**Hand-over note: visit to a regional sewer company**

They run their own inspection vans and pay for every repair. They want a tethered, wheeled pipe inspection crawler that carries a camera which can be raised and pointed. About 200 a year, counting similar operators.

What they need:

- **Pipes.** Enters DN300 as delivered, and DN250 after a wheel change on site. They also want DN200, and accept stripping the crawler and buying extra parts for it.
- **View.** The camera can sit on the pipe's axis from DN400 to DN700, and look square at any point of the wall. The driver needs a picture when reversing.
- **Travel.** 25 m/min, pulling 100 N of tether drag on damp concrete. It crosses 30 mm ridges, and does not hang up on the edge of a manhole bench.
- **Handling.** At most 25 kg and 750 mm long, to turn in the manhole. It is lowered on a rope hook: 300 N. It is often set down nose first: 140 N upward at the front, and the camera must survive.
- **Tether.** Their reels stay: 60 V DC, at most 8 A, through 100 m of 2 x 2.5 mm². The plug has an M24 x 1.5 locking nut. Allow 300 W at the crawler. A stuck crawler is pulled out by the tether: 1,960 N.
- **Water.** Sewage and grit; IP68 at 5 m depth.
- **Repair.** A damaged wheel or camera head is changed in the van with hand tools in ten minutes, without opening the hull.

Works cost: at most €9,000 each, without reel and control station.

Our own machine shop builds it in small series. There is money for two moulds or dies in all.

**Design reasoning**

**What the pipe leaves me**

The smallest pipe sets the folded section, the largest sets the lift. Wheels ride up on a round wall, so I work from the tyre's outer edge, 121.5 mm out and 4.5 mm up. The axis of DN400 then lies √(200² − 121.5²) + 4.5 = 163 mm above the wheels' plane, and that of DN700 333 mm. The camera has to rise 170 mm and still fold into DN300.

I first think of a head that folds onto the hull. The roof is 162 mm up and the head with its lamps 133 mm high, which makes 295 mm; no wheels wide enough to be stable fit under that in DN300. So the head folds down ahead of the hull. A single arm would need another motor to keep the camera level. Two pairs of parallel links do it for nothing: 238 mm between pivots, the pairs 33 mm apart, laser-cut from 5 mm 304 plate. Over 55 degrees they carry the camera's axis from 151 to 347 mm. Folded, the crawler is 655 mm long.

The upper lamp then tops out at 217.5 mm and the tyres reach 124 mm to each side: a circle of 285 mm. On six small wheels of 102 mm everything drops 25 mm, and the circle is 241 mm. For this, all six axles end alike.

The hull is 384 x 116 x 64 mm, milled from solid 6061 and anodised. A die casting would save chips, but the two moulds we can pay for are needed for the tyres, large and small.

**Six wheels, two motors**

Six wheel motors would mean six gearheads and six sets of wiring. The cost aim settles it: one motor a side, and a gear train in the hull. The sides turn at different speeds to steer.

The axles are 156 mm apart, and the number of idlers between them must be odd for the wheels to turn the same way. One idler would be 124 mm across, in a bay 53 mm deep. Three of 27 teeth fit, between axle gears of 23 teeth at module 1.5. An axle gear is 37.5 mm across, so it goes in on its axle through the 38 mm hole in the hull's flank. The gears are 42CrMo4, hobbed and hardened.

The gear plates leave 46 mm between them, too little for two 42 mm motors abreast. They lie end to end, each driving one axle through a bought 2:1 bevel pair. A 75 W motor at 5,800 rpm gives 0.123 N m; times 43, 2 and 0.68 efficiency, that is 7 N m a side. On a 76 mm radius, both sides push with 184 N. The speed is 5,800/86 = 67 rpm, or 32 m/min.

The middle wheels hang 25 mm above a flat floor. They are driven, and at mid-length they are the lowest thing, 16 mm below the hull. An edge there meets a turning wheel.

If the whole 200 N lands on one wheel, the outer axle bearing sees 200 × 76/21.5 = 710 N, against a static rating of about 2.8 kN for a 6002. The axles are 316, with hard-chromed lands under the seals. Bearing seat and seals sit in a turned cartridge held by four screws, so worn seals come out from outside.

**Raising and pointing the camera**

Links, carrier and head should weigh about 3.2 kg. Counted wholly at the links' ends and level, that is 3.2 × 9.81 × 0.238 = 7.5 N m. A 16 W gearmotor puts 0.47 N m on a Tr 8 x 1.5 screw; at 0.3 efficiency it pulls 590 N. The lever's arm is 22 mm at both ends of travel, which gives 13 N m; I rate it at 12. The lead angle is under 4 degrees, so the lift holds without a brake. A worm gear on the shaft would also hold, but the screw lies flat under the roof. Thrust bearings keep the pull off the motor.

The head rolls without end and tilts 90 degrees each way, which points the camera at the whole wall. What tilts is about 0.8 kg, 37 mm from the axis: 0.29 N m at worst, on either drive. Roll has 1 N m from a 16 mm gearmotor and a spur pair. Tilt has 0.5 N m from a 12 mm gearmotor and a 32:1 worm. Both output gears sit on tolerance rings, which slip at 1.8 and 1.2 N m when the head is knocked. The roll bearings are only 14 mm apart, so the head's 13 N, some 80 mm ahead of the carrier, puts about 80 N on the rear one.

**Hook, nose and tail**

The front hoop takes the nose-first landing. Its arms are 5 x 5 mm, and the worst section is where the flared root ends: 70 N × 206 mm / 20.8 mm³ = 690 MPa. Soft stainless would stay bent, so it is 420, hardened after welding. The lifting hoop is hardened 420 as well. Half the hook's 300 N goes down each side, and the middle of the bow sees at most 150 N × 60.4 mm / 16 mm³ = 566 MPa, where this steel yields at about 1,300.

The hoop hangs on two pivot screws, 14.4 mm out from the cover. They neck down to 4.6 mm as far as the thread, 1.6 mm inside, and would see 150 N × 16 mm / 9.56 mm³ = 251 MPa there if they lost their preload, about the yield of 303. So they are 17-4 PH, hardened to 1,000 MPa yield, 4 times that stress. A loose screw would press the ends of its 5.6 mm of thread in the cover with 6 × 150 N × 18.8 mm / (6 mm × 5.6² mm²) = 90 MPa, and 5 more from the plain load; the aluminium yields at 276.

The tether's M24 x 1.5 nut pulls on a stainless tail housing with four M4 screws: 490 N each, or 56 MPa, where even the softest stainless screws yield at 210. Their threads in the hull see 490 N / (π × 4 mm × 5.5 mm) = 7 MPa of shear; the aluminium bears about 160.

**Power, leads and water**

At 60 V the tether's 1.4 ohm costs 7 V at 5 A. A bought converter makes 24 V in the hull. All loads at their ratings take about 270 W. With 12 A for the two drive motors it would be about 400 W for moments, so the controller holds these two to 8 A together. The rest takes 3.5 A at most, and 11.5 A at 24 V is 300 W at the tail, converter losses included. The push is then 184 × 8/7.8 = 189 N. Cameras, modem, slip ring, connectors, bearings and seals are bought too.

A tray over the gears carries converter and modem and keeps the leads out of the teeth. A coiled cable climbs to the carrier, a 12-way slip ring passes the roll, and the camera's leads run dry through the hollow tilt shaft. On the head itself, only the upper lamp has an outside lead that flexes.

The hull is filled with dry air at 0.5 bar, which balances 5 m of water, and its shaft seals stand in pairs back to back. The air pushes the cover up with about 1,700 N, under 100 N for each of its 18 screws.

**Building and mending it**

Gear plates with their idlers go into the hull first, then axles and cartridges from outside, motors, tray and main board. The cover comes with the lift drive already built in. Links, carrier, head, hoops and wheels follow. A wheel comes off by one M8 bolt. The head comes off by one M5 screw, and its connector parts as it slides off.

**Against the hand-over note**

- DN300: met, 285 mm. DN250: met, 241 mm, with four more small wheels.
- DN200: missed as delivered. With the upper lamp and its arm off I estimate 195 mm over the axle ends, but it needs coned wheels of about 76 mm, which this design does not include. They must be designed as the extra set, with treads that need no third mould.
- Camera on the axis, DN400 to DN700: met; 151 to 347 mm covers 163 to 333.
- Whole wall in view: missed, by two thin strips behind the front hoop's arms when the camera looks down. Off the axis the camera sees them aslant; will that do for the buyer? Reversing: met, by a rear camera.
- Speed: met on the large wheels, 32 m/min on a flat floor and 29 on their outer edges. Missed in DN250, where the small wheels ride on their outer edges, 74 mm across, and make 16. A 27:1 gearhead would make 25 there but leave 116 N of push on the large wheels; would the buyer rather keep 16?
- 100 N of drag: the motors have it; the tyres need a friction of 0.51, to be tested.
- Ridges of 30 mm: the hull clears 41 mm. Climbing them, and the bench edge, to be tested.
- Mass: met, about 20 kg. Length: met, 655 mm.
- Hook, 300 N: to be tested. By the sums above, the hoop, its pivot screws and the cover's threads bear it.
- Nose, 140 N: the arms bear a single landing, 690 MPa of about 1,300; their fatigue life under frequent ones must be worked out. The welds at their roots, and whether the camera stays clear as the arms flex, to be tested.
- Tether pull, 1,960 N: met. Power: met at the ratings, 270 W. At the controller's limits it is 300 W, where the reel gives 5.8 A of its 8; that leaves no margin to the 300 W allowed and assumes a converter efficiency of 0.92, to be measured. If it is lower, the drives' 8 A must come down. The ridges are to be tested with the 189 N of push this leaves.
- IP68 at 5 m: to be tested. Carrier and head hold no pressure, so their single lip seals see the full 0.5 bar, about the most that ordinary ones take. If they leak, pressure-rated seals must replace them.
- Ten-minute repairs: one fastener each; the time is to be tested.
- €9,000: not costed. Two drive motors, one axle end for every wheel, billet instead of dies and bought drives serve it.

Some weak spots stay open. The links' square seats have 0.04 mm of play, about 1.5 mm either way at the carrier; they need a closer fit. The tilt has some swing from backlash and the worm's end float, 0.45 degrees; if the picture shows it, the worm must mesh closer and be shimmed tighter. The upper lamp's lead loops out about 50 mm to the left, where it can snag, and has yet to get a guard. One pin hole in the upper tilt hub leads from the water to the dry side, and only bonding compound seals it; a plug with an O-ring must be added.

**Open points**

- The model's release waits for the DN200 set and the buyer's two answers.
- It waits too for the weak spots' cures, for the sums and tests named above, the hook's among them, and for the costing.

design.py (build123d, millimetres) builds the pieces and their assembly, and ends with product, the parts list, where each made piece names the folder of its shop programs. Its other words: bodies: what moves as one, the first standing still; joins: how the copies of a body hold; joints: a tree, each at 0 in the pose drawn; stops: copies that meet at the end of a range; loops: pins that close a linkage; couples: gears, screws, belts and cables; rolls: how it runs on the floor; cables: drawn only; order: each copy with the way it comes from, and how far; show: about six seconds of the product at work; along: threaded on before the wire is fixed; yearly: how many are made in a year; spec: the ratings, loads, sizes and flows of such a product; drives: what moves each axis; tools: tool points with their payload. Part 1 of 5:

FILE: design.py
"""Tethered six-wheel pipe inspection crawler with a camera lift and a roll-and-tilt head. The nose points to -x."""

from functools import cache
from math import acos, asin, atan, atan2, cos, degrees, hypot, pi, radians, sin, sqrt, tan

from build123d import *


# ---------------------------------------------------------------- threads and fits
PITCH = {1.6: 0.35, 2: 0.4, 2.5: 0.45, 3: 0.5, 4: 0.7, 5: 0.8, 6: 1, 8: 1.25}
CLEARANCE = {1.6: 1.8, 2: 2.4, 2.5: 2.9, 3: 3.4, 4: 4.5, 5: 5.5, 6: 6.6, 8: 9}
FINE_PITCH, PORT = 1.5, (5, 0.5)  # glands; the fine thread of the M5 connectors and test plugs
LEAD_IN, EDGE, BREAK = 0.5, 0.8, 0.3  # chamfers at fits, on outer edges, and on edges that are only broken
SLIP, PRESS = 0.02, 0.04  # off or on the shaft
PILOT = 0.05  # off a spigot
DOWEL_SLOT = 0.6  # the slot for the second dowel of a pair is so much longer than wide
SEAT = 0.01  # off the seat of a bearing that has a shoulder on one side only
REAMED, REAMER_ROOM = 0.2, 0.6  # what a reamer takes, and how far its drill goes on in a blind seat
FLOAT = 0.2  # end float of a shaft between its shoulders
CHROME = 0.03  # hard chrome on the lands of the lip seals
UNDER_CHROME = 2 * CHROME + SLIP  # a land is ground and drawn so much under size: plated and polished, it still lets a bearing slide over it
GASKET_SHEET, GASKET, STOP_D = 1.5, 1.15, {2.5: 4.2, 3: 5}  # flat silicone gaskets are squeezed to the height of the stops round their screws
BOARD = 1.6
RING_CORD, RING_DEPTH, RING_WIDTH, RING_UNDER = 1.5, 1.15, 2, 2.5  # O-rings and their grooves
SCREW_CORD, SCREW_RECESS = 1, (2.4, 0.8)  # O-rings round screws that pass a wall; the recess over their bore, and its depth
BEARINGS = {"6002": (15, 32, 9), "6901": (12, 24, 6), "608": (8, 22, 7), "6800": (10, 19, 5), "6700": (10, 15, 4), "6802": (15, 24, 5), "6902": (15, 28, 7), "6804": (20, 32, 7)}  # ISO 15
SINK = {1.6: 0.8, 3: 1.7, 4: 2.3}  # countersinks for ISO 7046 M1.6 and for ISO 10642

# ---------------------------------------------------------------- hull; heights count from the axles
AXLE_Z, AXLE_PITCH = 76, 156
BODY_L, BODY_W, BODY_BOTTOM, BODY_TOP, FLANK_CHAMFER = 384, 116, -35, 29, 2.5
BAY_L, BAY_W, BAY_FLOOR, BAY_R = 361, 90, -24, 8.5
CORD, CORD_DEPTH, CORD_WIDTH, CORD_LAND = 2, 1.5, 2.7, 1  # seal of the cover
COVER_L, COVER_W, FLANGE_TOP, DECK_Z, ROOF_Z, STEP_X, STEP_R = 366, 92, 35, 59, 86, -55, 4
COVER_WALL, DECK_WALL, TAIL_WALL = 4, 5, 7
CHEEK_X, CHEEK_Y = (-48, -10), 33  # thick walls that carry the lift
COVER_SCREW_PITCH, COVER_SCREW_Y, END_SCREW = 58.5, 52, (187.5, 24)
GREASE_PLUG, FLANK_NOTCH = (91, 22.5), (7, 5, 3)  # the notch: width, height, depth
BUFFER_AT, BUFFER = (-148, 52), (10, 15)  # the lowered links rest on two buffers
GLAND_X, GLAND_D, GLAND_H = -85, 12, 16
TAIL_Z, TAIL_BORE, TAIL_FLANGE, TAIL_PCD, TAIL_THREAD, TAIL_L, INSERT_D = 2, 22, (44, 4), 35, 24, 26, 16
VALVE_AT, EARTH_AT = (36, 8), (165, -12)
REAR_CAMERA_Z, REAR_CAMERA_D = 61, 24
BADGE_X, BADGE = 145, (28, 52, 0.8)

# ---------------------------------------------------------------- wheel drive; "out" counts from the middle plane
MODULE, AXLE_TEETH, IDLER_TEETH, BACKLASH = 1.5, 23, 27, 0.12
GEAR_OUT, GEAR_W = 33.5, 10
PLATE_OUT, PLATE_T, PLATE_L, PLATE_TOP = 23, 8, 348, 25
PLATE_SCREW_X, PLATE_DOWEL_X, POST_X = (58, 134), 98, (20, 78, 146)
IDLER_OUT, IDLER_PIN_D, IDLER_PIN_HEAD, GEAR_HUB = 35, 7, (12, 1.5), 19
AXLE_D, JOURNAL_D, JOURNAL_CLEAR, HUB_OUT, AXLE_END, AXLE_THREAD = 15, 12, 21, 70, 86, (8, 16.5)
LAND_D, LAND_LEAD, GRIT_GAP, GRIT_LIP = 20, (18, 1.8), 0.2, 2  # the seals' land, with its 30 degree lead-in to DIN 3760
BEARING_OUT = BAY_W / 2
CARTRIDGE_D, CARTRIDGE_FLANGE, CARTRIDGE_PCD, CARTRIDGE_NOSE = 38, (55, 3), 46, 36
AXLE_SEAL = (LAND_D, 28, 6)
GEAR_KEY, WHEEL_KEY = (5, 5, 10, 3), (5, 3, 14, 1.9)  # DIN 6885: width, height, length, depth in the shaft
AXLE_CLIP = (14.3, 21, 1)  # DIN 471: groove, outside, thickness
BEVEL_TEETH, BEVEL_FACE, BEVEL_WEB, BEVEL_BACK, BEVEL_HUB, BEVEL_PIN, PINION_SCREW = (15, 30), 8, 9, (39.5, 22.5), (BEARINGS["6902"][0], 24), 18.5, 36
PINION_SHOULDER, PINION_SHIM = 17, (BEVEL_HUB[0], 19, 1)  # the shim, picked in steps of 0.05, sets the mounting distance and passes the thrust to the bearing
MOUNT_AT, MOUNT_T, MOUNT_W, MOUNT_TOP, MOUNT_SCREW_Y = 26, 17, 2 * PLATE_OUT - PILOT, 20, 18.5
DRIVE_MOTOR = dict(d=42, length=108, gearhead=44, pilot=(24, 2), shaft=(8, 25), screws=(4, 35, 4, 10))
MOTOR_KEY, MOTOR_KEY_AT = (2, 2, 14, 1.2), 26
POST_L, STUD_L, TRAY_T, TRAY_GAP = 6, 8, 3, 0.5
GROMMET, GROMMETS = (8, 14, 16, 1.5), [(-8.5, 0), (8.5, 0)]  # slit grommets: bore, hole, flange, its thickness; the hole passes a motor's plug, 11.6 over its corners
TAIL_GROMMET, TAIL_GROMMET_AT = (6, 20, 23, 1.5), (166, -10)  # this hole passes the tether's plug, 18 over its corners
CLIP = dict(bore=6, wall=0.8, reach=7, width=8)  # P-clips for the leads
CONVERTER_X, CONVERTER, CONVERTER_HOLES = -146, (58, 37, 13), (47.2, 26.2)  # quarter brick
MODEM_X, MODEM, MODEM_HOLES = -103, (22, 44, 9), 36
MAIN_BOARD_X, MAIN_BOARD_W = (12, 154), 76
MAIN_PLUGS = {"tether": (148, -6), "converter": (34, 28.5), "left motor": (58, -29.5), "right motor": (58, 29.5), "left encoder": (94, -32), "right encoder": (94, 32),
              "lift": (114, -32), "head": (34, -31), "pot": (18, 12), "modem": (18, -8), "rear camera": (148, 12)}

# ---------------------------------------------------------------- wheels: (diameter, out)
RIM_LAND, WEB_T, HUB_FLANGE, HUB_BARREL, HUB_SPIGOT, RIM_PCD, RIM_SEAM = 0.8, 6, (46, 7), 28, 22, 35, 1
RIM_PIN, RIM_PIN_IN = (6, 10), 3  # it takes the torque from hub to rim, and ends blind in the web
WHEEL_WASHER, SPRING_WASHER = (18, 3), (8.1, 14.8, 2)
LARGE = dict(inner=84, outer=124, rim=100, recess=52, floor=110, lugs=24, lug=(11, 9),
             tread=[(137, 84), (152, 89), (152, 104), (143, 121.5), (137, 124)], root=[(140, 80), (140, 128)])
SMALL = dict(inner=70, outer=103, rim=68, recess=50, floor=89, lugs=20, lug=(9, 8),
             tread=[(89, 70), (102, 74), (102, 84), (74, 103)], root=[(92, 66), (92, 84), (83, 95), (83, 107)])

# ---------------------------------------------------------------- hoops
HOOP_BAR, HOOP_Z, HOOP_ROOT_Y, HOOP_R, HOOP_ARM, HOOP_RISE, HOOP_BEND = 5, -27, 54, 65, 158, 22, 10
HOOP_FLARE, HOOP_TENON = (10, 18), (7, 3.5)  # width and length of an arm's root, and of its tenon in the foot
FOOT_T, FOOT_Y, FOOT_W, FOOT_Z, FOOT_SCREW_Z = 4, 43, 30, (-31, 20), (-8, 10)
BAIL_T, BAIL_H, BAIL_EYE, BAIL_R, BAIL_JOG, BAIL_JOG_ANGLE, BAIL_BEND, BAIL_CENTRE = 4, 6, 17, 75, 14, 55, 6, 73
GUARD_T, GUARD_BAR, GUARD_X, GUARD_Y, GUARD_BOW = 4, 5, -57, 47, 5

# ---------------------------------------------------------------- lift
LIFT_X, LIFT_Z, PIVOT_GAP = -28, 48, 33
LINK_L, LINK_ANGLE, LINK_KNEE, LINK_SWEEP, LINK_R = 238, 54.4, 207, 5.3, 65
LINK_W, LINK_T, LINK_BOSS, LINK_OUT, LINK_LUG = 15, 5, 17, 51.2, (7, 12, 18)  # the lug on a lower link's eye: width, reach, angle
PIVOT_D, BUSH_D, BUSH_FLANGE, PIVOT_WASHER, PIVOT_HEAD, PIVOT_SLOT, PIVOT_PLAY = 10, 12, (18, 1), (10.5, 20, 2), (17, 8.5), (2, 2.5), 0.1
PIVOT_THREAD, BASE_PIVOT_THREAD = (8, 10), (6, 8)
CAP_D, CAP_T, CAP_PCD, LINK_COLLAR = 32, 4.5, 25, (13, 4)
LIFT_SHAFT_D, LIFT_SQUARE, LIFT_BEARING_OUT, LIFT_SEAL, LIFT_KEY = 12, 7.5, 34, (10, 19, 3), (4, 4, 20, 2.5)
LINK_THREAD, CHEEK_BORE = (5, 9.2), 17
LEVER_R, LEVER_LEAN, LEVER_HUB, LEVER_W, LEVER_EYE, LEVER_ROOT = 25, 27.5, (21, 22), 16, 11, 14
ROD_L, ROD_W, ROD_T, KNUCKLE_PIN, FORK_W = 18, 10, 8, 5, 8.1
RAM_RISE, RAM_D, RAM_L, RAM_NOSE, RAM_BORE, NUT_L = 22.5, 16, 46, 5.5, 8.5, 12
LEAD_SCREW, SCREW_REACH, SCREW_RELIEF, SCREW_COLLAR, THRUST_BEARING = (8, 1.5), 47.5, (-11, 3), (16, 5), (8, 19, 7)  # Tr 8 x 1.5
FRAME_W, FRAME_NOSE, FRAME_BOTTOM, FRAME_WINDOW, FRAME_SHOULDER, GUIDE_X, THRUST_WALL = 65, 38, 59, 17, 8, (-8, 44), 4
ROOF_SCREW_X, ROOF_SCREW_Y = (-34, -2), 28
MOTOR_FLANGE, FLANGE_SCREW_Y = (FRAME_NOSE, 22, 4), 15
LIFT_MOTOR = dict(d=22, length=76, gearhead=27, pilot=(12, 1), shaft=(4, 16, 3.5), screws=(2, 18, 4, 5))
POT_D, POT_Y, POT_T, POT_SCREW_X = 21, 16, 8, 15

# ---------------------------------------------------------------- carrier: depths from its face, (y, z) from the roll axis
CARRIER_L, CARRIER_W, CARRIER_Z, CARRIER_PIVOT = 67, 100, (-49, 26), (9, -29.5)
CARRIER_FRONT, CARRIER_WALL = 16, 9
LID_T, LID_SCREW_INSET, LID_SCREW_MID, LID_GLAND_Z, LID_PLUG = 3, 3.5, 15, -10, (-25, -28)
COLLAR_W, COLLAR_T, COLLAR_BOSS, COLLAR_SCREW, COLLAR_SPIGOT, COLLAR_RING = 42, 3, (34, 10), 16.5, 1, 34
ROLL_D, ROLL_BORE, ROLL_SHOULDER, ROLL_SEAL, ROLL_CLIP, ROLL_CLUTCH = 20, 8, 23.5, (20, 28, 6), (19, 26, 1.2), (18, 19)
ROLL_MODULE, ROLL_TEETH, ROLL_BACKLASH, ROLL_GEAR_AT, ROLL_GEAR_W, GEAR_ROOM, GEAR_FLOOR = 0.5, (18, 76), 0.06, 10.5, 5, (17, 42), 9.5
PINION_HUB, PINION_BUSH = (7.5, 3.5), (6, 8, 4)
ROLL_MOTOR = dict(d=16, length=48, gearhead=15, pilot=(6, 1), shaft=(3, 12, 2.5), screws=(2, 12, 2, 5))
STACK_L, STACK_Y, STACK_Z, BRIDGE_T, BRIDGE_BOSS, BRIDGE_GAP, BRIDGE_DOWEL_Z, MOTOR_SINK = 20, 32.5, (-32.5, 9.5), 3.5, (30, 10), 1, -16, 2.1
SLIP_RING, SLIP_FLANGE, SLIP_PCD, SLIP_ROTOR, COUPLING_L = (12.5, 20), (24, 2), 18, (5, 9), 4
HEAD_PLUGS = {"coil": (0, -34), "roll": (34.5, -19), "slip ring": (-34, -11.5)}

# ---------------------------------------------------------------- head: from the tilt axis
TILT_AT, TILT_POSE = 62.5, 6
NECK_BACK, NECK_W, NECK_H, NECK_R, TONGUE_W, TONGUE_TIP, TONGUE_R, SHOULDER_X, SHOULDER_R = 51, 48, 50, 4, 39, 21, 13, 8, 6.5
SOCKET_DEPTH, LOCK_X, LOCK_SINK, LOCK_HEAD, LOCK_HOLE, NECK_PORT_X = 13, 43.5, 5.2, 9.5, 5.3, 32.5
HEAD_INSERT, HEAD_FLANGE, HEAD_NOSE, HEAD_PIN, HEAD_GUIDE = (ROLL_BORE, 12), (11, 1), 1, (0.6, 5), (1.4, 6)  # the head's connector
INSERT_KEY, INSERT_FLOAT, INSERT_CLIP, CLIP_ROOM = (2, 5.2, 3), 0.2, (7.2, 9.2, 0.8), (10, 1)  # key: width, reach from the axis, depth in the shaft; the pin insert floats
HEAD_DOWEL, HEAD_DOWEL_AT = (3, 16), (0, -7)  # half of it stands out of the roll shaft, and clocks the head before the contacts meet
CELL_X, CELL_W, CELL_TOP, CELL_R, MOUTH_X, MOUTH_R = (-9.5, 35.5), 34, 14, 4.2, (-11.5, 38.5), 6
MOTOR_ROOM = 1  # the cell's corner behind the tilt motor is set back so far
HATCH_T, HATCH_LIP, HATCH_BACK, HATCH_RING_Z = 3, 1.5, 48, -18
HATCH_SCREWS = [(x, s * y) for x, y in ((-15.5, 7), (44, 13.5)) for s in (-1, 1)]
NECK_BOARD_X, NECK_BOARD_Y, NECK_BOARD_SCREWS, MAGNET = (-9, 35), (2.6, 16.5), [(-5.2, 12.7), (31.2, 12.7)], (14, 3)
NECK_PLUGS = {"head": (12.3, 13), "lower pod": (24.3, 13), "camera": (11, 6), "ring": (19, 6), "upper pod": (26, 6), "tilt": (31.7, 6)}
TILT_D, TILT_MIDDLE, TILT_SPAN, TILT_SEAL, CLUTCH_D = 10, 11, 15, (10, 14, 3), 12
TILT_BORE, TILT_WINDOW, TILT_NOTCH = 6.8, (-8.5, 9), 6  # the bore passes a 4-way plug of 1 mm pitch, JST SH or Pico-Clasp, 5 wide; the window: centre, length
TILT_WORM = dict(module=0.5, teeth=32, helix=4.1, centres=11.5, backlash=0.03, width=5, rim=17.6, wrap=(14.5, 5.5), thread=(-4, 2.5))  # wrap: axis and lean of the arc that a hobbed gap follows
WORM_SHIM, WORM_FLOAT = (3, 6, 0.2), 0.03  # DIN 988, picked to leave the worm this end float
TILT_MOTOR_AT, TILT_MOTOR, TILT_MOTOR_SHAFT, TILT_MOTOR_HOLES = 8.5, (10, 12, 25), (3, 10, 2.5), 9
TILT_MOTOR_SCREW, TILT_SCREW_HEAD = (1.6, 4), (3, 1)  # countersunk, so that the worm's set screw passes their heads
ANGLE_T, ANGLE_FOOT, ANGLE_W, ANGLE_LOW, ANGLE_TONGUE = 2, ((10, 27), 5), 16, -7, (-7.8, 8)
ANGLE_SCREWS, ANGLE_DOWELS = [(14, 2.7), (23, 2.7)], [(11.5, 12.5), (24.5, 12.5)]
STEADY_FACE, STEADY_FOOT, STEADY_LOW, STEADY_BORE, STEADY_SINK, TENON = -4.5, (4.2, 4), -3.5, 3, 2.2, (4, 1)
STEADY_SCREWS = [(x, TILT_WORM["centres"]) for x in (-3.6, 1.4)]
TILT_HUB, HUB_SCREW, TILT_FLAT = (22, 7.5), (4.5, 6.5), (0.5, 5)
BLOCK_W, BLOCK_RING, BLOCK_EARS, BLOCK_SCREW_Y = 20, 2, (36, 5), 15
BLOCK_ROOF, BLOCK_SKIRT, SKIRT_ROOM, BLOCK_PIN = 1.5, (13.5, 2.2), (14.5, 2), (3, 6)  # the upper hub's skirt dips into the neck
HUB_GROOVE, HUB_RING_Z = (8.5, 1.4), 25.2  # for the O-ring in that skirt
DUCT, DUCT_ROOM = (8, 4), (20, 21.5, 8)  # the duct passes the same plugs; the undercut in the camera: diameter, centre, width
ARM_W, ARM_T, ARM_L, ARM_SCREW_X, ARM_SCREW_Y = 24, 3.5, 54, (-56, -44), 6.5
CAMERA_BACK, CAMERA_L, CAMERA_W, CAMERA_R, CAMERA_SCREW = 25, 44, 66, 7, 27
CAMERA_CELL, CAMERA_WALL, MODULE_SCREW = 50, 7, 17
BEZEL_T, BEZEL_RISE, BEZEL_W, BEZEL_RELIEF, WINDOW_D, LED_AT, LED_HOLE = 5, 5.5, 64, 4.5, 31, 19, 8.5
GLASS_T, GLASS_D, SMALL_LENS, LENS, GLASS_PLAY = 3, 36, (11, 7, 1), (18, 13, 3.5), 0.2  # lenses: flange, dome, its height
RETAINER_T, RETAINER_R, RING_BOARD, RING_SCREW = 3, 6, (48.5, 26), 21
POD_BACK, POD_W, POD_H, POD_R, POD_L, POD_PLATE_T, LAMP_Y, LAMP_HOLE, POD_END_SCREW, POD_SCREW = 10, 76, 30, 11, 17, 4.5, 21, 15, 34.5, 11
POD_CELL, POD_SLOT, POD_DEPTH, POD_FOOT_X, POD_PORT_Y, LAMP_BOARD, LAMP_SCREW_Y = 15.6, 13, 11, 8, 14, (56, 12, 4), 7
CONNECTOR_D, CONNECTOR_L, ELBOW_H, ELBOW_REACH = 6.5, 10, 6.5, 6
PORT_L, PORT_NUT, LAMP_PLUG_Y, LAMP_LEAD_HOLE = 3, (7, 2), -12.7, 4.2  # a 2-way JST SH plug, 3 x 2.8, passes the ports and that hole


# ---------------------------------------------------------------- places worked out from the sizes
def polar(r, angle):
    return r * cos(radians(angle)), r * sin(radians(angle))


def bolt_circle(pcd, count=4):
    """Four holes stand at the diagonals, two on the Y axis."""
    return [polar(pcd / 2, (k + 0.5) * 360 / count) for k in range(count)]


def corners(u, v):
    return [(a * u, b * v) for a in (-1, 1) for b in (-1, 1)]


def facing(normal, at=0):
    """The plane square to a side of a piece, with that coordinate: (x, y) on top, (x, z) on the flanks, (y, z) on the ends.
    One of the two runs backward on -Z, +Y and -X."""
    x_dir, z_dir = {"+Z": ((1, 0, 0), (0, 0, 1)), "-Z": ((1, 0, 0), (0, 0, -1)), "-Y": ((1, 0, 0), (0, -1, 0)), "+Y": ((1, 0, 0), (0, 1, 0)),
                    "+X": ((0, 1, 0), (1, 0, 0)), "-X": ((0, -1, 0), (-1, 0, 0))}[normal]
    return Plane([abs(c) * at for c in z_dir], x_dir, z_dir)


def flipped(points):
    return [(u, -v) for u, v in points]


def worm_sizes(worm):
    """Lead, and the worm's outside and root diameters."""
    axial = worm["module"] / cos(radians(worm["helix"]))
    pitch_d = 2 * worm["centres"] - axial * worm["teeth"]
    return round(pi * axial, 3), round(pitch_d + 2 * worm["module"], 1), round(pitch_d - 2.5 * worm["module"], 1)


AXLE_X = (AXLE_PITCH, 0, -AXLE_PITCH)  # on the right side: driven, middle, corner; the left side is the right one turned about z
FIRST_IDLER = MODULE * (AXLE_TEETH + IDLER_TEETH) / 2
IDLER_X = [x - FIRST_IDLER - k * MODULE * IDLER_TEETH for x in AXLE_X[:2] for k in range(3)]
PLATE_Y = PLATE_OUT + PLATE_T / 2
LAND_OUT = BEARING_OUT + BEARINGS["6002"][2]
GEAR_KEY_OUT, WHEEL_KEY_OUT = (GEAR_OUT + BEARING_OUT) / 2, HUB_OUT + 1 + WHEEL_KEY[2] / 2
COVER_FLANGE = (BODY_L - 2, BODY_W - 2 * FLANK_CHAMFER + 1, 3)  # length, width, corner
COVER_SCREWS = [(k * COVER_SCREW_PITCH, s * COVER_SCREW_Y) for s in (-1, 1) for k in range(-3, 4)] + corners(*END_SCREW)
PLATE_SCREWS = [(s * x, PLATE_Y) for x in PLATE_SCREW_X for s in (-1, 1)]
PLATE_DOWELS = [(s * PLATE_DOWEL_X, PLATE_Y) for s in (-1, 1)]
MOUNT_SCREWS = [(AXLE_PITCH - MOUNT_AT - MOUNT_T / 2, s * MOUNT_SCREW_Y) for s in (-1, 1)]
MOUNT_DOWELS = [(AXLE_PITCH - MOUNT_AT + 2, s * MOUNT_SCREW_Y) for s in (-1, 1)]
BUFFERS = [(BUFFER_AT[0], s * BUFFER_AT[1]) for s in (-1, 1)]
BOARD_POSTS = [(x, s * PLATE_Y) for x in POST_X for s in (-1, 1)]
TRAY_SCREWS = [(-x, y) for x, y in BOARD_POSTS]
CLIPPED = {TRAY_SCREWS[0]: 0, TRAY_SCREWS[1]: 180, TRAY_SCREWS[3]: 0}  # tray screws that hold a clip, and its angle
CONVERTER_SCREWS = [(CONVERTER_X + x, y) for x, y in corners(CONVERTER_HOLES[0] / 2, CONVERTER_HOLES[1] / 2)]
MODEM_SCREWS = [(MODEM_X, s * MODEM_HOLES / 2) for s in (-1, 1)]
TENON_Y = HOOP_ROOT_Y + (HOOP_BAR - HOOP_FLARE[0]) / 2
RIM_PIN_AT, RIM_CAP_AT = (RIM_PCD / 2, 0), (-RIM_PCD / 2, 0)
FOOT_SCREWS = [(s * FOOT_Y, z) for s in (-1, 1) for z in FOOT_SCREW_Z]
ROOF_SCREWS = [(x, s * ROOF_SCREW_Y) for x in ROOF_SCREW_X for s in (-1, 1)]
CEILING, RAM_Z, TRAY_TOP = ROOF_Z - COVER_WALL, LIFT_Z + RAM_RISE, PLATE_TOP + TRAY_T
SHELF_Z = TRAY_TOP + POST_L
SQUARE_ANGLE = LEVER_LEAN - LINK_ANGLE
LEVER_PIN_Z, LEVER_PIN_X = polar(LEVER_R, LEVER_LEAN)
ROD_ANGLE = degrees(asin((RAM_RISE - LEVER_PIN_Z) / ROD_L))
RAM_PIN_X = LEVER_PIN_X + polar(ROD_L, ROD_ANGLE)[0]
RAM_END = RAM_L - RAM_NOSE
COLLAR_X = GUIDE_X[1] + THRUST_WALL + THRUST_BEARING[2]
SCREW_BACK = SCREW_COLLAR[1] + THRUST_BEARING[2]
FRAME_BACK = COLLAR_X + SCREW_BACK + FLOAT / 2
BAIL_OUT = LINK_OUT + LINK_T + PIVOT_WASHER[2]
BAIL_Y = BAIL_OUT + BAIL_T / 2 + 2 * PIVOT_PLAY
BAIL_REST = BAIL_CENTRE + sqrt((BAIL_R - BAIL_T / 2) ** 2 - (COVER_W / 2 - 0.8) ** 2)  # where it crosses the roof's edge
BAIL_ANGLE = degrees(asin((ROOF_Z - LIFT_Z - PIVOT_GAP + BAIL_H / 2) / BAIL_REST))
CARRIER_H, CARRIER_MID = CARRIER_Z[1] - CARRIER_Z[0], sum(CARRIER_Z) / 2
LID_SCREWS = [(s * y, CARRIER_MID + k * (CARRIER_H / 2 - LID_SCREW_INSET)) for y, rows in ((CARRIER_W / 2 - LID_SCREW_INSET, (-1, 0, 1)), (LID_SCREW_MID, (-1, 1))) for s in (-1, 1) for k in rows]
STACKS = [(s * STACK_Y, z) for s in (-1, 1) for z in STACK_Z]
BRIDGE_DOWELS = [(s * STACK_Y, BRIDGE_DOWEL_Z) for s in (-1, 1)]
ROLL_CENTRES = ROLL_MODULE * sum(ROLL_TEETH) / 2
ROLL_MOTOR_SCREWS = [(ROLL_CENTRES + u, v) for u, v in bolt_circle(*ROLL_MOTOR["screws"][1:3])]
ROLL_BACK, ROLL_END = COLLAR_SPIGOT + BEARINGS["6804"][2], CARRIER_FRONT + BEARINGS["6802"][2]
ROLL_GEAR_END, PINION_HUB_AT = ROLL_GEAR_AT + ROLL_GEAR_W, ROLL_GEAR_AT - PINION_HUB[1]
ROLL_MOTOR_AT, SLIP_RING_AT = CARRIER_FRONT + BRIDGE_T, CARRIER_FRONT + BRIDGE_BOSS[1]
HEAD_BOARD_AT = ROLL_MOTOR_AT + STACK_L
SOCKET_FLOOR = NECK_BACK - SOCKET_DEPTH
TILT_END, DUCT_Z = CAMERA_W / 2 + ARM_T, CAMERA_W / 2 - TILT_HUB[1] / 2
TILT_TOP, HUB_SCREWS = CAMERA_W / 2 - BLOCK_ROOF, corners(*HUB_SCREW)
BLOCK_SCREWS = [(s * BLOCK_SCREW_Y, DUCT_Z) for s in (-1, 1)]
HATCH_Z = -NECK_H / 2 + HATCH_T
SQUEEZE = (GASKET_SHEET - GASKET) / 2
TILT_WORM_END, STEADY_TOP = TILT_MOTOR_AT - ANGLE_T - WORM_FLOAT / 2, CELL_TOP - ANGLE_FOOT[1]
TILT_WORM_SCREW, TILT_WORM_SOCKET = (TILT_WORM["thread"][1] + TILT_WORM_END) / 2, TILT_MOTOR_AT - TILT_MOTOR_SHAFT[1] - 1
TILT_SCREW_PROUD = TILT_SCREW_HEAD[1] - SINK[1.6] - (CLEARANCE[1.6] - TILT_MOTOR_SCREW[0]) / 2
POD_SCREWS = corners(POD_SCREW, POD_SCREW) + [(s * POD_END_SCREW, 0) for s in (-1, 1)]
LAMPS = [(s * LAMP_Y, 0) for s in (-1, 1)]
LAMP_SCREWS = [(s * LAMP_SCREW_Y, 0) for s in (-1, 1)]
ARM_SCREWS = [(x, s * ARM_SCREW_Y) for x in ARM_SCREW_X for s in (-1, 1)]
POD_FEET = [(-POD_BACK - POD_FOOT_X, s * ARM_SCREW_Y) for s in (-1, 1)]
RING_SCREWS = [polar(RING_SCREW, 90 * k) for k in range(4)]
BEZEL_AT, BEZEL_L = CAMERA_BACK + CAMERA_L + GASKET, BEZEL_T + BEZEL_RISE
GLASS_SEAT = GLASS_T + RING_DEPTH

# ---------------------------------------------------------------- features
UP, DOWN = (Align.CENTER, Align.CENTER, Align.MIN), (Align.CENTER, Align.CENTER, Align.MAX)


def half_section(*points):
    """Half the section of a round piece about Z, from corners (diameter, z) or (diameter, z, chamfer)."""
    plain, outline = [Vector(p[0] / 2, p[1]) for p in points], []
    for k, (p, here) in enumerate(zip(points, plain)):
        outline += [here + (other - here).normalized() * p[2] for other in (plain[k - 1], plain[(k + 1) % len(plain)])] if len(p) > 2 else [here]
    with BuildSketch(Plane.XZ) as sketch:
        Polygon(*outline, align=None)
    return sketch.sketch


def panel(plane, u, v, radius):
    """A rectangle with round corners between the limits u and v; a single number is a width about the middle."""
    (u0, u1), (v0, v1) = ((-w / 2, w / 2) if isinstance(w, (int, float)) else w for w in (u, v))
    with BuildSketch(plane) as sketch:
        with Locations(((u0 + u1) / 2, (v0 + v1) / 2)):
            RectangleRounded(u1 - u0, v1 - v0, radius)
    return sketch.sketch


def oblong(plane, centre, length, width, rotation=0):
    with BuildSketch(plane) as sketch:
        with Locations(centre):
            SlotOverall(length, width, rotation=rotation)
    return sketch.sketch


def holes(plane, points, d, depth, lead=0):
    """Holes into the face that the plane looks out of, with a lead-in chamfer."""
    with Locations(plane):
        with Locations(*points):
            Cylinder(d / 2, depth, align=DOWN, mode=Mode.SUBTRACT)
            if lead:
                Cone(d / 2, d / 2 + lead, lead, align=DOWN, mode=Mode.SUBTRACT)


def dowel_holes(plane, points, d, depth, lead=0):
    """For two dowels in a row along X: a reamed hole sets the place, and a slot the angle"""
    width = d + SLIP
    holes(plane, points[:1], d, depth, lead)
    extrude(oblong(plane, points[1], width + DOWEL_SLOT, width), -depth, mode=Mode.SUBTRACT)
    if lead:
        extrude(oblong(plane.offset(-lead), points[1], width + DOWEL_SLOT, width), lead, taper=-45, mode=Mode.SUBTRACT)


def tapped(plane, points, d, depth):
    """Blind threads, with the tap drill running on below them."""
    holes(plane, points, d, depth)
    holes(plane, points, round(d - PITCH[d] + 0.001, 1) if d > 2.5 else d - PITCH[d], depth + 1.7 * PITCH[d])


def ring_recess(plane, points, bore):
    holes(plane, points, bore + SCREW_RECESS[0], SCREW_RECESS[1])


def gasket_stops(z, points, d):
    """Low bosses round the screws, on which the joint closes"""
    with Locations(*[(u, v, z) for u, v in points]):
        Cylinder(STOP_D[d] / 2, GASKET, align=UP)


def key_seat(key, d, z):
    """An end-milled seat for a key, on the +X side of a shaft."""
    with BuildSketch(Plane.YZ.offset(d / 2 - key[3])) as sketch:
        with Locations((0, z)):
            SlotOverall(key[2], key[0], rotation=90)
    return sketch.sketch


def keyway_top(key, d):
    return d / 2 - key[3] + key[1] + 0.3


def keyway(key, d):
    """The broached keyway of a hub, on the +X side."""
    Box(keyway_top(key, d), key[0], 400, align=(Align.MIN, Align.CENTER, Align.CENTER), mode=Mode.SUBTRACT)


def involute(module, teeth, backlash, helix=0):
    """(radius, half angle of a tooth) at the foot, middle and tip of a 20 degree flank, and the root radius."""
    pitch = module * teeth / 2 / cos(radians(helix))
    pressure = atan(tan(radians(20)) / cos(radians(helix)))
    base, tip, root = pitch * cos(pressure), pitch + module, pitch - 1.25 * module
    foot = max(base, root + 0.45 * module)
    half = [(r, pi / 2 / teeth - backlash / 2 / pitch + tan(pressure) - pressure - tan(acos(base / r)) + acos(base / r)) for r in (foot, (foot + tip) / 2, tip)]
    return [(r, degrees(a)) for r, a in half], root


def teeth_outline(module, teeth, backlash, z):
    """A gear's outline at height z, with a tooth on +X."""
    flank, root = involute(module, teeth, backlash)
    step = 360 / teeth
    arcs = []
    for middle in (k * step for k in range(teeth)):
        rising, falling = ([polar(r, middle + s * a) for r, a in flank] for s in (-1, 1))
        arcs += [rising, (rising[2], polar(flank[2][0], middle), falling[2]), falling[::-1], (falling[0], polar(root, middle + step / 2), polar(flank[0][0], middle + step - flank[0][1]))]
    with BuildSketch(Plane.XY.offset(z)) as sketch:
        add(Face(Wire([Edge.make_three_point_arc(*arc) for arc in arcs])))
    return sketch.sketch


def worm_root_width(worm):
    return round(worm_sizes(worm)[0] / 2 - 2.5 * worm["module"] * tan(radians(20)), 2)


def worm_groove(worm):
    """Cuts a right-hand one-start thread, turn by turn; the groove crosses +X at z = 0."""
    lead, outside, root = worm_sizes(worm)
    narrow, depth = worm_root_width(worm) / 2, (outside - root) / 2 + 0.1 * worm["module"]
    wide = narrow + depth * tan(radians(20))
    groove = half_section((root, -narrow), (root + 2 * depth, -wide), (root + 2 * depth, wide), (root, narrow))
    with BuildLine(mode=Mode.PRIVATE) as path:
        Helix(lead, lead, root / 2)
    turn = sweep(groove, path.line, is_frenet=True, mode=Mode.PRIVATE)
    for k in range(int(worm["thread"][0] // lead) - 1, int(worm["thread"][1] // lead) + 2):
        add(Pos(0, 0, k * lead) * turn, mode=Mode.SUBTRACT)


# ---------------------------------------------------------------- hull
def cord_groove(z):
    with BuildSketch(Plane.XY.offset(z)) as sketch:
        for out, mode in ((CORD_LAND + CORD_WIDTH, Mode.ADD), (CORD_LAND, Mode.SUBTRACT)):
            RectangleRounded(BAY_L + 2 * out, BAY_W + 2 * out, BAY_R + out, mode=mode)
    return sketch.sketch


def both_sides(points):
    return points + [(-x, -y) for x, y in points]


def make_body():
    with BuildPart() as body:
        extrude(panel(facing("+Z", BODY_BOTTOM), BODY_L, BODY_W, 3), BODY_TOP - BODY_BOTTOM)
        chamfer(body.edges().group_by(Axis.Z)[0] + body.edges().group_by(Axis.Z)[-1], EDGE)
        with BuildSketch(Plane.YZ):
            with Locations(*[(s * BODY_W / 2, BODY_TOP) for s in (-1, 1)]):
                RegularPolygon(FLANK_CHAMFER, 4)
        extrude(amount=BODY_L, both=True, mode=Mode.SUBTRACT)
        top, floor, tail = facing("+Z", BODY_TOP), facing("+Z", BAY_FLOOR), facing("+X", BODY_L / 2)
        extrude(panel(floor, BAY_L, BAY_W, BAY_R), BODY_TOP - BAY_FLOOR, mode=Mode.SUBTRACT)
        extrude(cord_groove(BODY_TOP), -CORD_DEPTH, mode=Mode.SUBTRACT)
        tapped(top, COVER_SCREWS, 4, 7.1)
        tapped(floor, both_sides(PLATE_SCREWS + MOUNT_SCREWS) + [EARTH_AT], 4, 7.1)
        holes(floor, both_sides(PLATE_DOWELS + MOUNT_DOWELS), 4, 6, 0.3)
        for flank in (facing("-Y", -BODY_W / 2), facing("+Y", BODY_W / 2)):
            holes(flank, [(x, 0) for x in AXLE_X], CARTRIDGE_D, (BODY_W - BAY_W) / 2 + 2, EDGE)
            tapped(flank, [(x + u, v) for x in AXLE_X for u, v in bolt_circle(CARTRIDGE_PCD)], 4, 8.1)
        holes(facing("-Y", -BODY_W / 2), [GREASE_PLUG], 10, 3)
        holes(facing("-Y", -BODY_W / 2), [GREASE_PLUG], 4, 14)
        ring_recess(facing("-Y", 3 - BODY_W / 2), [GREASE_PLUG], 4)
        with BuildSketch(facing("-Y", -BODY_W / 2)):
            with Locations((GREASE_PLUG[0], BODY_BOTTOM)):
                SlotOverall(2 * FLANK_NOTCH[1], FLANK_NOTCH[0], rotation=90)
        extrude(amount=-FLANK_NOTCH[2], mode=Mode.SUBTRACT)
        tapped(facing("-X", -BODY_L / 2), FOOT_SCREWS, 4, 7.1)
        holes(tail, [(0, TAIL_Z)], TAIL_BORE, 13, EDGE)
        tapped(tail, [(u, TAIL_Z + v) for u, v in bolt_circle(TAIL_PCD)], 4, 7.1)
        holes(tail, [VALVE_AT], 8, 13)
    return body.part


def make_cover():
    with BuildPart() as cover:
        extrude(panel(facing("+Z", BODY_TOP), COVER_L, COVER_W, 2.5), ROOF_Z - BODY_TOP)
        extrude(panel(facing("-Y", COVER_W), (-COVER_L, STEP_X), (DECK_Z, 2 * ROOF_Z), STEP_R), 2 * COVER_W, mode=Mode.SUBTRACT)
        deck_and_step = [e for e in cover.edges() if e.bounding_box().min.Z > DECK_Z - 0.01 and e.center().X < STEP_X + 0.01 and (abs(e.center().Y) > COVER_W / 2 - 0.01 or e.center().X < STEP_X - 2 * STEP_R)]
        chamfer(set(cover.edges().group_by(Axis.Z)[-1] + deck_and_step), EDGE)
        extrude(panel(facing("+Z", BODY_TOP), *COVER_FLANGE), FLANGE_TOP - BODY_TOP)
        chamfer([e for face in cover.faces().filter_by(Plane.XY).sort_by(Axis.Z)[:2] for e in face.outer_wire().edges()], BREAK)
        under, inside = facing("+Z", BODY_TOP), COVER_W - 2 * COVER_WALL
        extrude(panel(under, (-COVER_L / 2 + COVER_WALL, CHEEK_X[0]), inside, BAY_R), DECK_Z - DECK_WALL - BODY_TOP, mode=Mode.SUBTRACT)
        extrude(panel(under, (STEP_X - 20, CHEEK_X[1]), 2 * CHEEK_Y, BAY_R), DECK_Z - DECK_WALL - BODY_TOP, mode=Mode.SUBTRACT)
        extrude(panel(under, (STEP_X + COVER_WALL, CHEEK_X[1] + 20), 2 * CHEEK_Y, BAY_R), CEILING - BODY_TOP, mode=Mode.SUBTRACT)
        extrude(panel(under, (CHEEK_X[1], COVER_L / 2 - TAIL_WALL), inside, BAY_R), CEILING - BODY_TOP, mode=Mode.SUBTRACT)
        holes(facing("+Z", FLANGE_TOP), COVER_SCREWS, CLEARANCE[4], FLANGE_TOP - BODY_TOP)
        holes(facing("+Z", FLANGE_TOP), BUFFERS, 4, FLANGE_TOP - BODY_TOP)
        holes(facing("+Z", ROOF_Z), ROOF_SCREWS, CLEARANCE[4], COVER_WALL)
        holes(facing("+Z", DECK_Z), [(GLAND_X, 0)], GLAND_D, DECK_WALL)
        for flank, s in ((facing("-Y", -COVER_W / 2), 1), (facing("+Y", COVER_W / 2), -1)):
            shaft = [(LIFT_X, s * LIFT_Z)]
            holes(flank.offset(12), shaft, CAP_D + 1, 12)  # the flange is relieved for the shaft's cap
            holes(flank, shaft, BEARINGS["6800"][1] - SEAT, COVER_W / 2 - LIFT_BEARING_OUT, LEAD_IN)
            holes(flank, shaft, CHEEK_BORE, COVER_W / 2 - CHEEK_Y)
            tapped(flank, [(LIFT_X + u, s * LIFT_Z + v) for u, v in bolt_circle(CAP_PCD)], 2.5, 7)
            tapped(flank, [(LIFT_X, s * (LIFT_Z + PIVOT_GAP))], BASE_PIVOT_THREAD[0], BASE_PIVOT_THREAD[1] + 1.5)
        holes(facing("+X", COVER_L / 2), [(0, REAR_CAMERA_Z)], REAR_CAMERA_D, TAIL_WALL)
    return cover.part


def make_badge():
    with BuildPart() as badge:
        with BuildSketch():
            Ellipse(BADGE[0] / 2, BADGE[1] / 2)
        extrude(amount=BADGE[2])
    return badge.part


def ring_groove(d, z):
    """Corners of an O-ring groove in a spigot, as z rises."""
    return [(d - PILOT, z - RING_WIDTH / 2), (d - 2 * RING_DEPTH, z - RING_WIDTH / 2), (d - 2 * RING_DEPTH, z + RING_WIDTH / 2), (d - PILOT, z + RING_WIDTH / 2)]


def make_tail_housing():
    """Takes the tether's plug; the plug's locking nut, M24 x 1.5, carries the tether's pull"""
    (flange, thick), neck = TAIL_FLANGE, TAIL_THREAD - 2.4
    with BuildPart() as housing:
        revolve(half_section((INSERT_D - 2, -8, LEAD_IN), (TAIL_BORE - PILOT, -8, LEAD_IN), *ring_groove(TAIL_BORE, -4), (TAIL_BORE - PILOT, 0), (flange, 0), (flange, thick, LEAD_IN), (neck, thick),
                             (neck, thick + 5), (TAIL_THREAD, thick + 5), (TAIL_THREAD, TAIL_L, 1), (INSERT_D, TAIL_L, LEAD_IN), (INSERT_D, thick), (INSERT_D - 2, thick)), Axis.Z)
        holes(facing("+Z", thick), bolt_circle(TAIL_PCD), CLEARANCE[4], thick)
    return housing.part


def make_tray():
    """Lies on the gear plates and shuts gears and grease off from boards and leads; it carries converter and modem, and lifts off over the leads' plugs"""
    with BuildPart() as tray:
        extrude(panel(Plane.XY, BAY_L - 2 * TRAY_GAP, BAY_W - 2 * TRAY_GAP, BAY_R - TRAY_GAP), TRAY_T)
        top = facing("+Z", TRAY_T)
        holes(top, TRAY_SCREWS + BOARD_POSTS, CLEARANCE[3], TRAY_T)
        holes(top, both_sides(PLATE_SCREWS), 8, TRAY_T)
        holes(top, GROMMETS, GROMMET[1], TRAY_T)
        holes(top, [TAIL_GROMMET_AT], TAIL_GROMMET[1], TRAY_T)
        holes(facing("-Z"), CONVERTER_SCREWS + MODEM_SCREWS, CLEARANCE[3], TRAY_T, SINK[3])
    return tray.part


def make_main_board():
    """Fuses, converters, controller, three motor bridges and the hull's sensors"""
    with BuildPart() as board:
        extrude(panel(Plane.XY, MAIN_BOARD_X, MAIN_BOARD_W, 3), BOARD)
        holes(facing("+Z", BOARD), BOARD_POSTS, 3.2, BOARD)
    return board.part


# ---------------------------------------------------------------- wheel drive; round pieces have z = out
def make_gear_plate():
    """Holds the inner axle bearings and the idler pins of one side"""
    with BuildPart() as plate:
        face, height = facing("+Y", PLATE_OUT + PLATE_T), PLATE_TOP - BAY_FLOOR
        extrude(panel(facing("+Y", PLATE_OUT), PLATE_L, (-PLATE_TOP, -BAY_FLOOR), 3), PLATE_T)
        with Locations(face):
            with Locations(*[(x, 0) for x in IDLER_X]):
                Cylinder(IDLER_PIN_HEAD[0] / 2, IDLER_OUT - PLATE_OUT - PLATE_T, align=UP)
        holes(facing("+Y", IDLER_OUT), [(x, 0) for x in IDLER_X], IDLER_PIN_D, IDLER_OUT - PLATE_OUT, 0.3)
        holes(face, [(x, 0) for x in AXLE_X], BEARINGS["6901"][1] - SEAT, BEARINGS["6901"][2], LEAD_IN)
        holes(face, [(x, 0) for x in AXLE_X], JOURNAL_CLEAR, PLATE_T)
        holes(facing("+Z", PLATE_TOP), PLATE_SCREWS, CLEARANCE[4], height)
        tapped(facing("+Z", PLATE_TOP), [(s * x, PLATE_Y) for x in POST_X for s in (-1, 1)], 3, 8)
        dowel_holes(facing("-Z", BAY_FLOOR), flipped(PLATE_DOWELS), 4, 7, 0.3)
    return plate.part


def make_motor_mount():
    """Takes the bevel pinion's bearing against a shoulder and, in line with it, the motor's pilot. It stands between the gear plates, against two dowels"""
    _, seat, width = BEARINGS["6902"]
    with BuildPart() as mount:
        extrude(panel(Plane.XY, MOUNT_W, (BAY_FLOOR, MOUNT_TOP), 1), MOUNT_T)
        holes(facing("-Z"), [(0, 0)], seat - SEAT, width, LEAD_IN)
        holes(facing("+Z", MOUNT_T), [(0, 0)], DRIVE_MOTOR["pilot"][0], MOUNT_T, LEAD_IN)
        holes(facing("+Z", MOUNT_T), bolt_circle(DRIVE_MOTOR["screws"][1]), CLEARANCE[4], MOUNT_T)
        holes(facing("+Y", MOUNT_TOP), [(s * MOUNT_SCREW_Y, -MOUNT_T / 2) for s in (-1, 1)], CLEARANCE[4], MOUNT_TOP - BAY_FLOOR)
        holes(facing("+Y", MOUNT_TOP), [(0, MOUNT_AT - PINION_SCREW)], CLEARANCE[4], MOUNT_TOP)  # for the pinion's set screw
    return mount.part


def make_cartridge():
    """Holds an axle's outer bearing and two lip seals, back to back behind a grit lip: one keeps water out and one the air in"""
    wall, (flange, thick), end = BODY_W / 2, CARTRIDGE_FLANGE, HUB_OUT - 1
    with BuildPart() as cartridge:
        revolve(half_section((BEARINGS["6002"][1] - SEAT, BEARING_OUT, LEAD_IN), (CARTRIDGE_D - PILOT, BEARING_OUT, LEAD_IN), *ring_groove(CARTRIDGE_D, wall - 3), (CARTRIDGE_D - PILOT, wall),
                             (flange, wall), (flange, wall + thick, LEAD_IN), (CARTRIDGE_NOSE, wall + thick), (CARTRIDGE_NOSE, end, LEAD_IN), (LAND_D + 2 * GRIT_GAP, end), (LAND_D + 2 * GRIT_GAP, end - GRIT_LIP),
                             (AXLE_SEAL[1], end - GRIT_LIP), (AXLE_SEAL[1], LAND_OUT, LEAD_IN), (BEARINGS["6002"][1] - SEAT, LAND_OUT)), Axis.Z)
        holes(facing("+Z", wall + thick), bolt_circle(CARTRIDGE_PCD), CLEARANCE[4], thick)
    return cartridge.part

def axle(driven=False):
    """All axles end alike, so that any wheel goes on any of them: the hub sets the track. They are short enough for DN200."""
    shoulder, end, groove = PLATE_OUT + PLATE_T, AXLE_END, GEAR_OUT - AXLE_CLIP[2] - 0.1
    start = BEVEL_WEB if driven else shoulder - BEARINGS["6901"][2]
    with BuildPart() as shaft:
        revolve(half_section((0, start), (JOURNAL_D, start, LEAD_IN), (JOURNAL_D, shoulder + FLOAT), (AXLE_D, shoulder + FLOAT, 0.3), (AXLE_D, groove), (AXLE_CLIP[0], groove), (AXLE_CLIP[0], GEAR_OUT),
                             (AXLE_D, GEAR_OUT), (AXLE_D, LAND_OUT), (LAND_D - UNDER_CHROME, LAND_OUT), (LAND_D - UNDER_CHROME, HUB_OUT - LAND_LEAD[1]), (LAND_LEAD[0], HUB_OUT),
                             (AXLE_D - SLIP, HUB_OUT), (AXLE_D - SLIP, end, LEAD_IN), (0, end)), Axis.Z)
        tapped(facing("+Z", end), [(0, 0)], *AXLE_THREAD)
        extrude(key_seat(GEAR_KEY, AXLE_D, GEAR_KEY_OUT), 4, mode=Mode.SUBTRACT)
        extrude(key_seat(WHEEL_KEY, AXLE_D, WHEEL_KEY_OUT), 4, mode=Mode.SUBTRACT)
        if driven:
            holes(facing("+Y", JOURNAL_D), [(0, -BEVEL_PIN)], 4, 2 * JOURNAL_D)
    return shaft.part


def make_driven_axle():
    return axle(driven=True)


def make_middle_axle():
    return axle()


def make_axle_gear():
    with BuildPart() as gear:
        extrude(teeth_outline(MODULE, AXLE_TEETH, BACKLASH, GEAR_OUT), GEAR_W)
        with Locations((0, 0, GEAR_OUT)):
            Cylinder(GEAR_HUB / 2, BEARING_OUT - GEAR_OUT, align=UP)  # the hub bears on the inner ring
        holes(facing("+Z", BEARING_OUT), [(0, 0)], AXLE_D, BEARING_OUT, 0.3)
        keyway(GEAR_KEY, AXLE_D)
    return gear.part


def make_idler_gear():
    with BuildPart() as gear:
        extrude(teeth_outline(MODULE, IDLER_TEETH, BACKLASH, GEAR_OUT), GEAR_W)
        holes(facing("+Z", GEAR_OUT + GEAR_W), [(0, 0)], BEARINGS["608"][1] - SEAT, GEAR_OUT + GEAR_W - IDLER_OUT, LEAD_IN)
        holes(facing("+Z", GEAR_OUT + GEAR_W), [(0, 0)], 19, GEAR_W)
    return gear.part


def make_idler_pin():
    (d, _, width), (head, thick) = BEARINGS["608"], IDLER_PIN_HEAD
    with BuildPart() as pin:
        revolve(half_section((0, PLATE_OUT + 0.5), (IDLER_PIN_D + PRESS, PLATE_OUT + 0.5, LEAD_IN), (IDLER_PIN_D + PRESS, IDLER_OUT), (d, IDLER_OUT),
                             (d, IDLER_OUT + width), (head, IDLER_OUT + width), (head, IDLER_OUT + width + thick, 0.3), (0, IDLER_OUT + width + thick)), Axis.Z)
    return pin.part


# ---------------------------------------------------------------- wheels
def hub(wheel):
    end, (flange, thick) = wheel["floor"], HUB_FLANGE
    seat = end - WEB_T
    with BuildPart() as part:
        revolve(half_section((AXLE_D, HUB_OUT, 0.3), (HUB_BARREL, HUB_OUT, LEAD_IN), (HUB_BARREL, seat - thick), (flange, seat - thick, LEAD_IN), (flange, seat, LEAD_IN),
                             (HUB_SPIGOT - PILOT, seat), (HUB_SPIGOT - PILOT, end, LEAD_IN), (AXLE_D, end)), Axis.Z)
        keyway(WHEEL_KEY, AXLE_D)
        holes(facing("+Z", seat), bolt_circle(RIM_PCD) + [RIM_CAP_AT], 4, thick)
        holes(facing("+Z", seat), [RIM_PIN_AT], RIM_PIN[0], thick, 0.3)
    return part.part


def rim(wheel):
    """It stands out of its tyre by a land on each side, on which the mould shuts."""
    inner, outer, floor, room = wheel["inner"] - RIM_LAND, wheel["outer"] + RIM_LAND, wheel["floor"], HUB_FLANGE[0] + 1
    with BuildPart() as part:
        revolve(half_section((room, inner, LEAD_IN), (wheel["rim"], inner, BREAK), (wheel["rim"], outer, BREAK), (wheel["recess"], outer, 0.8), (wheel["recess"], floor), (HUB_SPIGOT, floor),
                             (HUB_SPIGOT, floor - WEB_T, LEAD_IN), (room, floor - WEB_T)), Axis.Z)
        holes(facing("+Z", floor), bolt_circle(RIM_PCD), CLEARANCE[4], WEB_T, SINK[4])
        holes(facing("+Z", floor), [RIM_CAP_AT], CLEARANCE[4], WEB_T)
        holes(facing("+Z", floor + RIM_SEAM), [(0, 0)], wheel["recess"] + RIM_SEAM, RIM_SEAM)
        holes(facing("-Z", floor - WEB_T), [RIM_PIN_AT], RIM_PIN[0], RIM_PIN_IN + FLOAT, 0.3)
    return part.part


def wheel_middle(wheel):
    return (wheel["inner"] + wheel["outer"]) / 2


def tyre(wheel):
    """Moulded onto its rim; the tread tapers outward to suit the pipe."""
    half, middle = (wheel["outer"] - wheel["inner"]) / 2, wheel_middle(wheel)
    tread, root = ([(d, z - middle) for d, z in wheel[line]] for line in ("tread", "root"))
    outside = max(d for d, _ in tread)
    (foot, crest), low = wheel["lug"], root[-1][0] / 2 - 2
    with BuildPart(mode=Mode.PRIVATE) as grooves:
        revolve(half_section(*root, (outside + 2, root[-1][1]), (outside + 2, root[0][1])), Axis.Z)
        with BuildSketch(Plane.XY.offset(root[0][1])):
            with PolarLocations(0, wheel["lugs"], start_angle=90):
                Polygon((low, -foot / 2), (outside / 2 + 2, -crest / 2), (outside / 2 + 2, crest / 2), (low, foot / 2), align=None)
        extrude(amount=root[-1][1] - root[0][1], mode=Mode.SUBTRACT)
    with BuildPart() as part:
        revolve(half_section((wheel["rim"], -half), *tread, (wheel["rim"], half)), Axis.Z)
        add(grooves.part, mode=Mode.SUBTRACT)
    return part.part


def make_long_hub():
    return hub(LARGE)


def make_short_hub():
    return hub(SMALL)


def make_large_rim():
    return rim(LARGE)


def make_small_rim():
    return rim(SMALL)


def make_large_tyre():
    return tyre(LARGE)


def make_small_tyre():
    return tyre(SMALL)


def sleeve(bore, d, length):
    with BuildPart() as part:
        revolve(half_section((bore, 0), (d, 0), (d, length, LEAD_IN), (bore, length)), Axis.Z)
    return part.part


def make_wheel_washer():
    return sleeve(8.4, *WHEEL_WASHER)


# ---------------------------------------------------------------- hoops
def hoop_arms():
    """The front hoop's arms in the flat, from the feet at x = 0 to the bend."""
    with BuildSketch() as sketch:
        line = [(0, HOOP_ROOT_Y), (-HOOP_ARM + 4, HOOP_R), (-HOOP_ARM, HOOP_R)]
        Polygon(*[(x, y + HOOP_BAR / 2) for x, y in line], *[(x, y - HOOP_BAR / 2) for x, y in line[::-1]], align=None)
        (wide, long), lean = HOOP_FLARE, (HOOP_R - HOOP_ROOT_Y) / (HOOP_ARM - 4)
        Polygon((0, TENON_Y - wide / 2), (0, HOOP_ROOT_Y), (-long, HOOP_ROOT_Y + lean * long), (-long, HOOP_ROOT_Y + lean * long - HOOP_BAR / 2), align=None)
        with Locations((0, TENON_Y)):
            Rectangle(HOOP_TENON[1], HOOP_TENON[0], align=(Align.MIN, Align.CENTER))
        mirror(about=Plane.XZ)
    return sketch.sketch


def hoop_bow():
    with BuildSketch() as sketch:
        Circle(HOOP_R + HOOP_BAR / 2)
        Circle(HOOP_R - HOOP_BAR / 2, mode=Mode.SUBTRACT)
        Rectangle(2 * HOOP_R, 3 * HOOP_R, align=(Align.MAX, Align.CENTER), mode=Mode.INTERSECT)
    return sketch.sketch


def make_front_hoop():
    """Guards the lowered head; its bow is bent up like a skid. The arms flare at their roots and are tenoned into the feet; the weldment is hardened to spring temper."""
    bend = Axis((-HOOP_ARM, 0, HOOP_BAR + HOOP_BEND), (0, 1, 0))
    with BuildPart() as hoop:
        extrude(hoop_arms(), HOOP_BAR, dir=(0, 0, 1))
        revolve(hoop.faces().group_by(Axis.X)[0], bend, HOOP_RISE)
        extrude((Pos(-HOOP_ARM, 0) * hoop_bow()).rotate(bend, HOOP_RISE), HOOP_BAR)
    return hoop.part


def make_hoop_foot():
    with BuildPart() as foot:
        extrude(panel(Plane.XY, FOOT_W, FOOT_Z, 2), FOOT_T)
        holes(facing("+Z", FOOT_T), [(0, z) for z in FOOT_SCREW_Z], CLEARANCE[4], FOOT_T)
        with Locations((TENON_Y - FOOT_Y, HOOP_Z + HOOP_BAR / 2)):
            Box(HOOP_TENON[0] + 0.2, HOOP_BAR + 0.2, FOOT_T, align=UP, mode=Mode.SUBTRACT)
    return foot.part
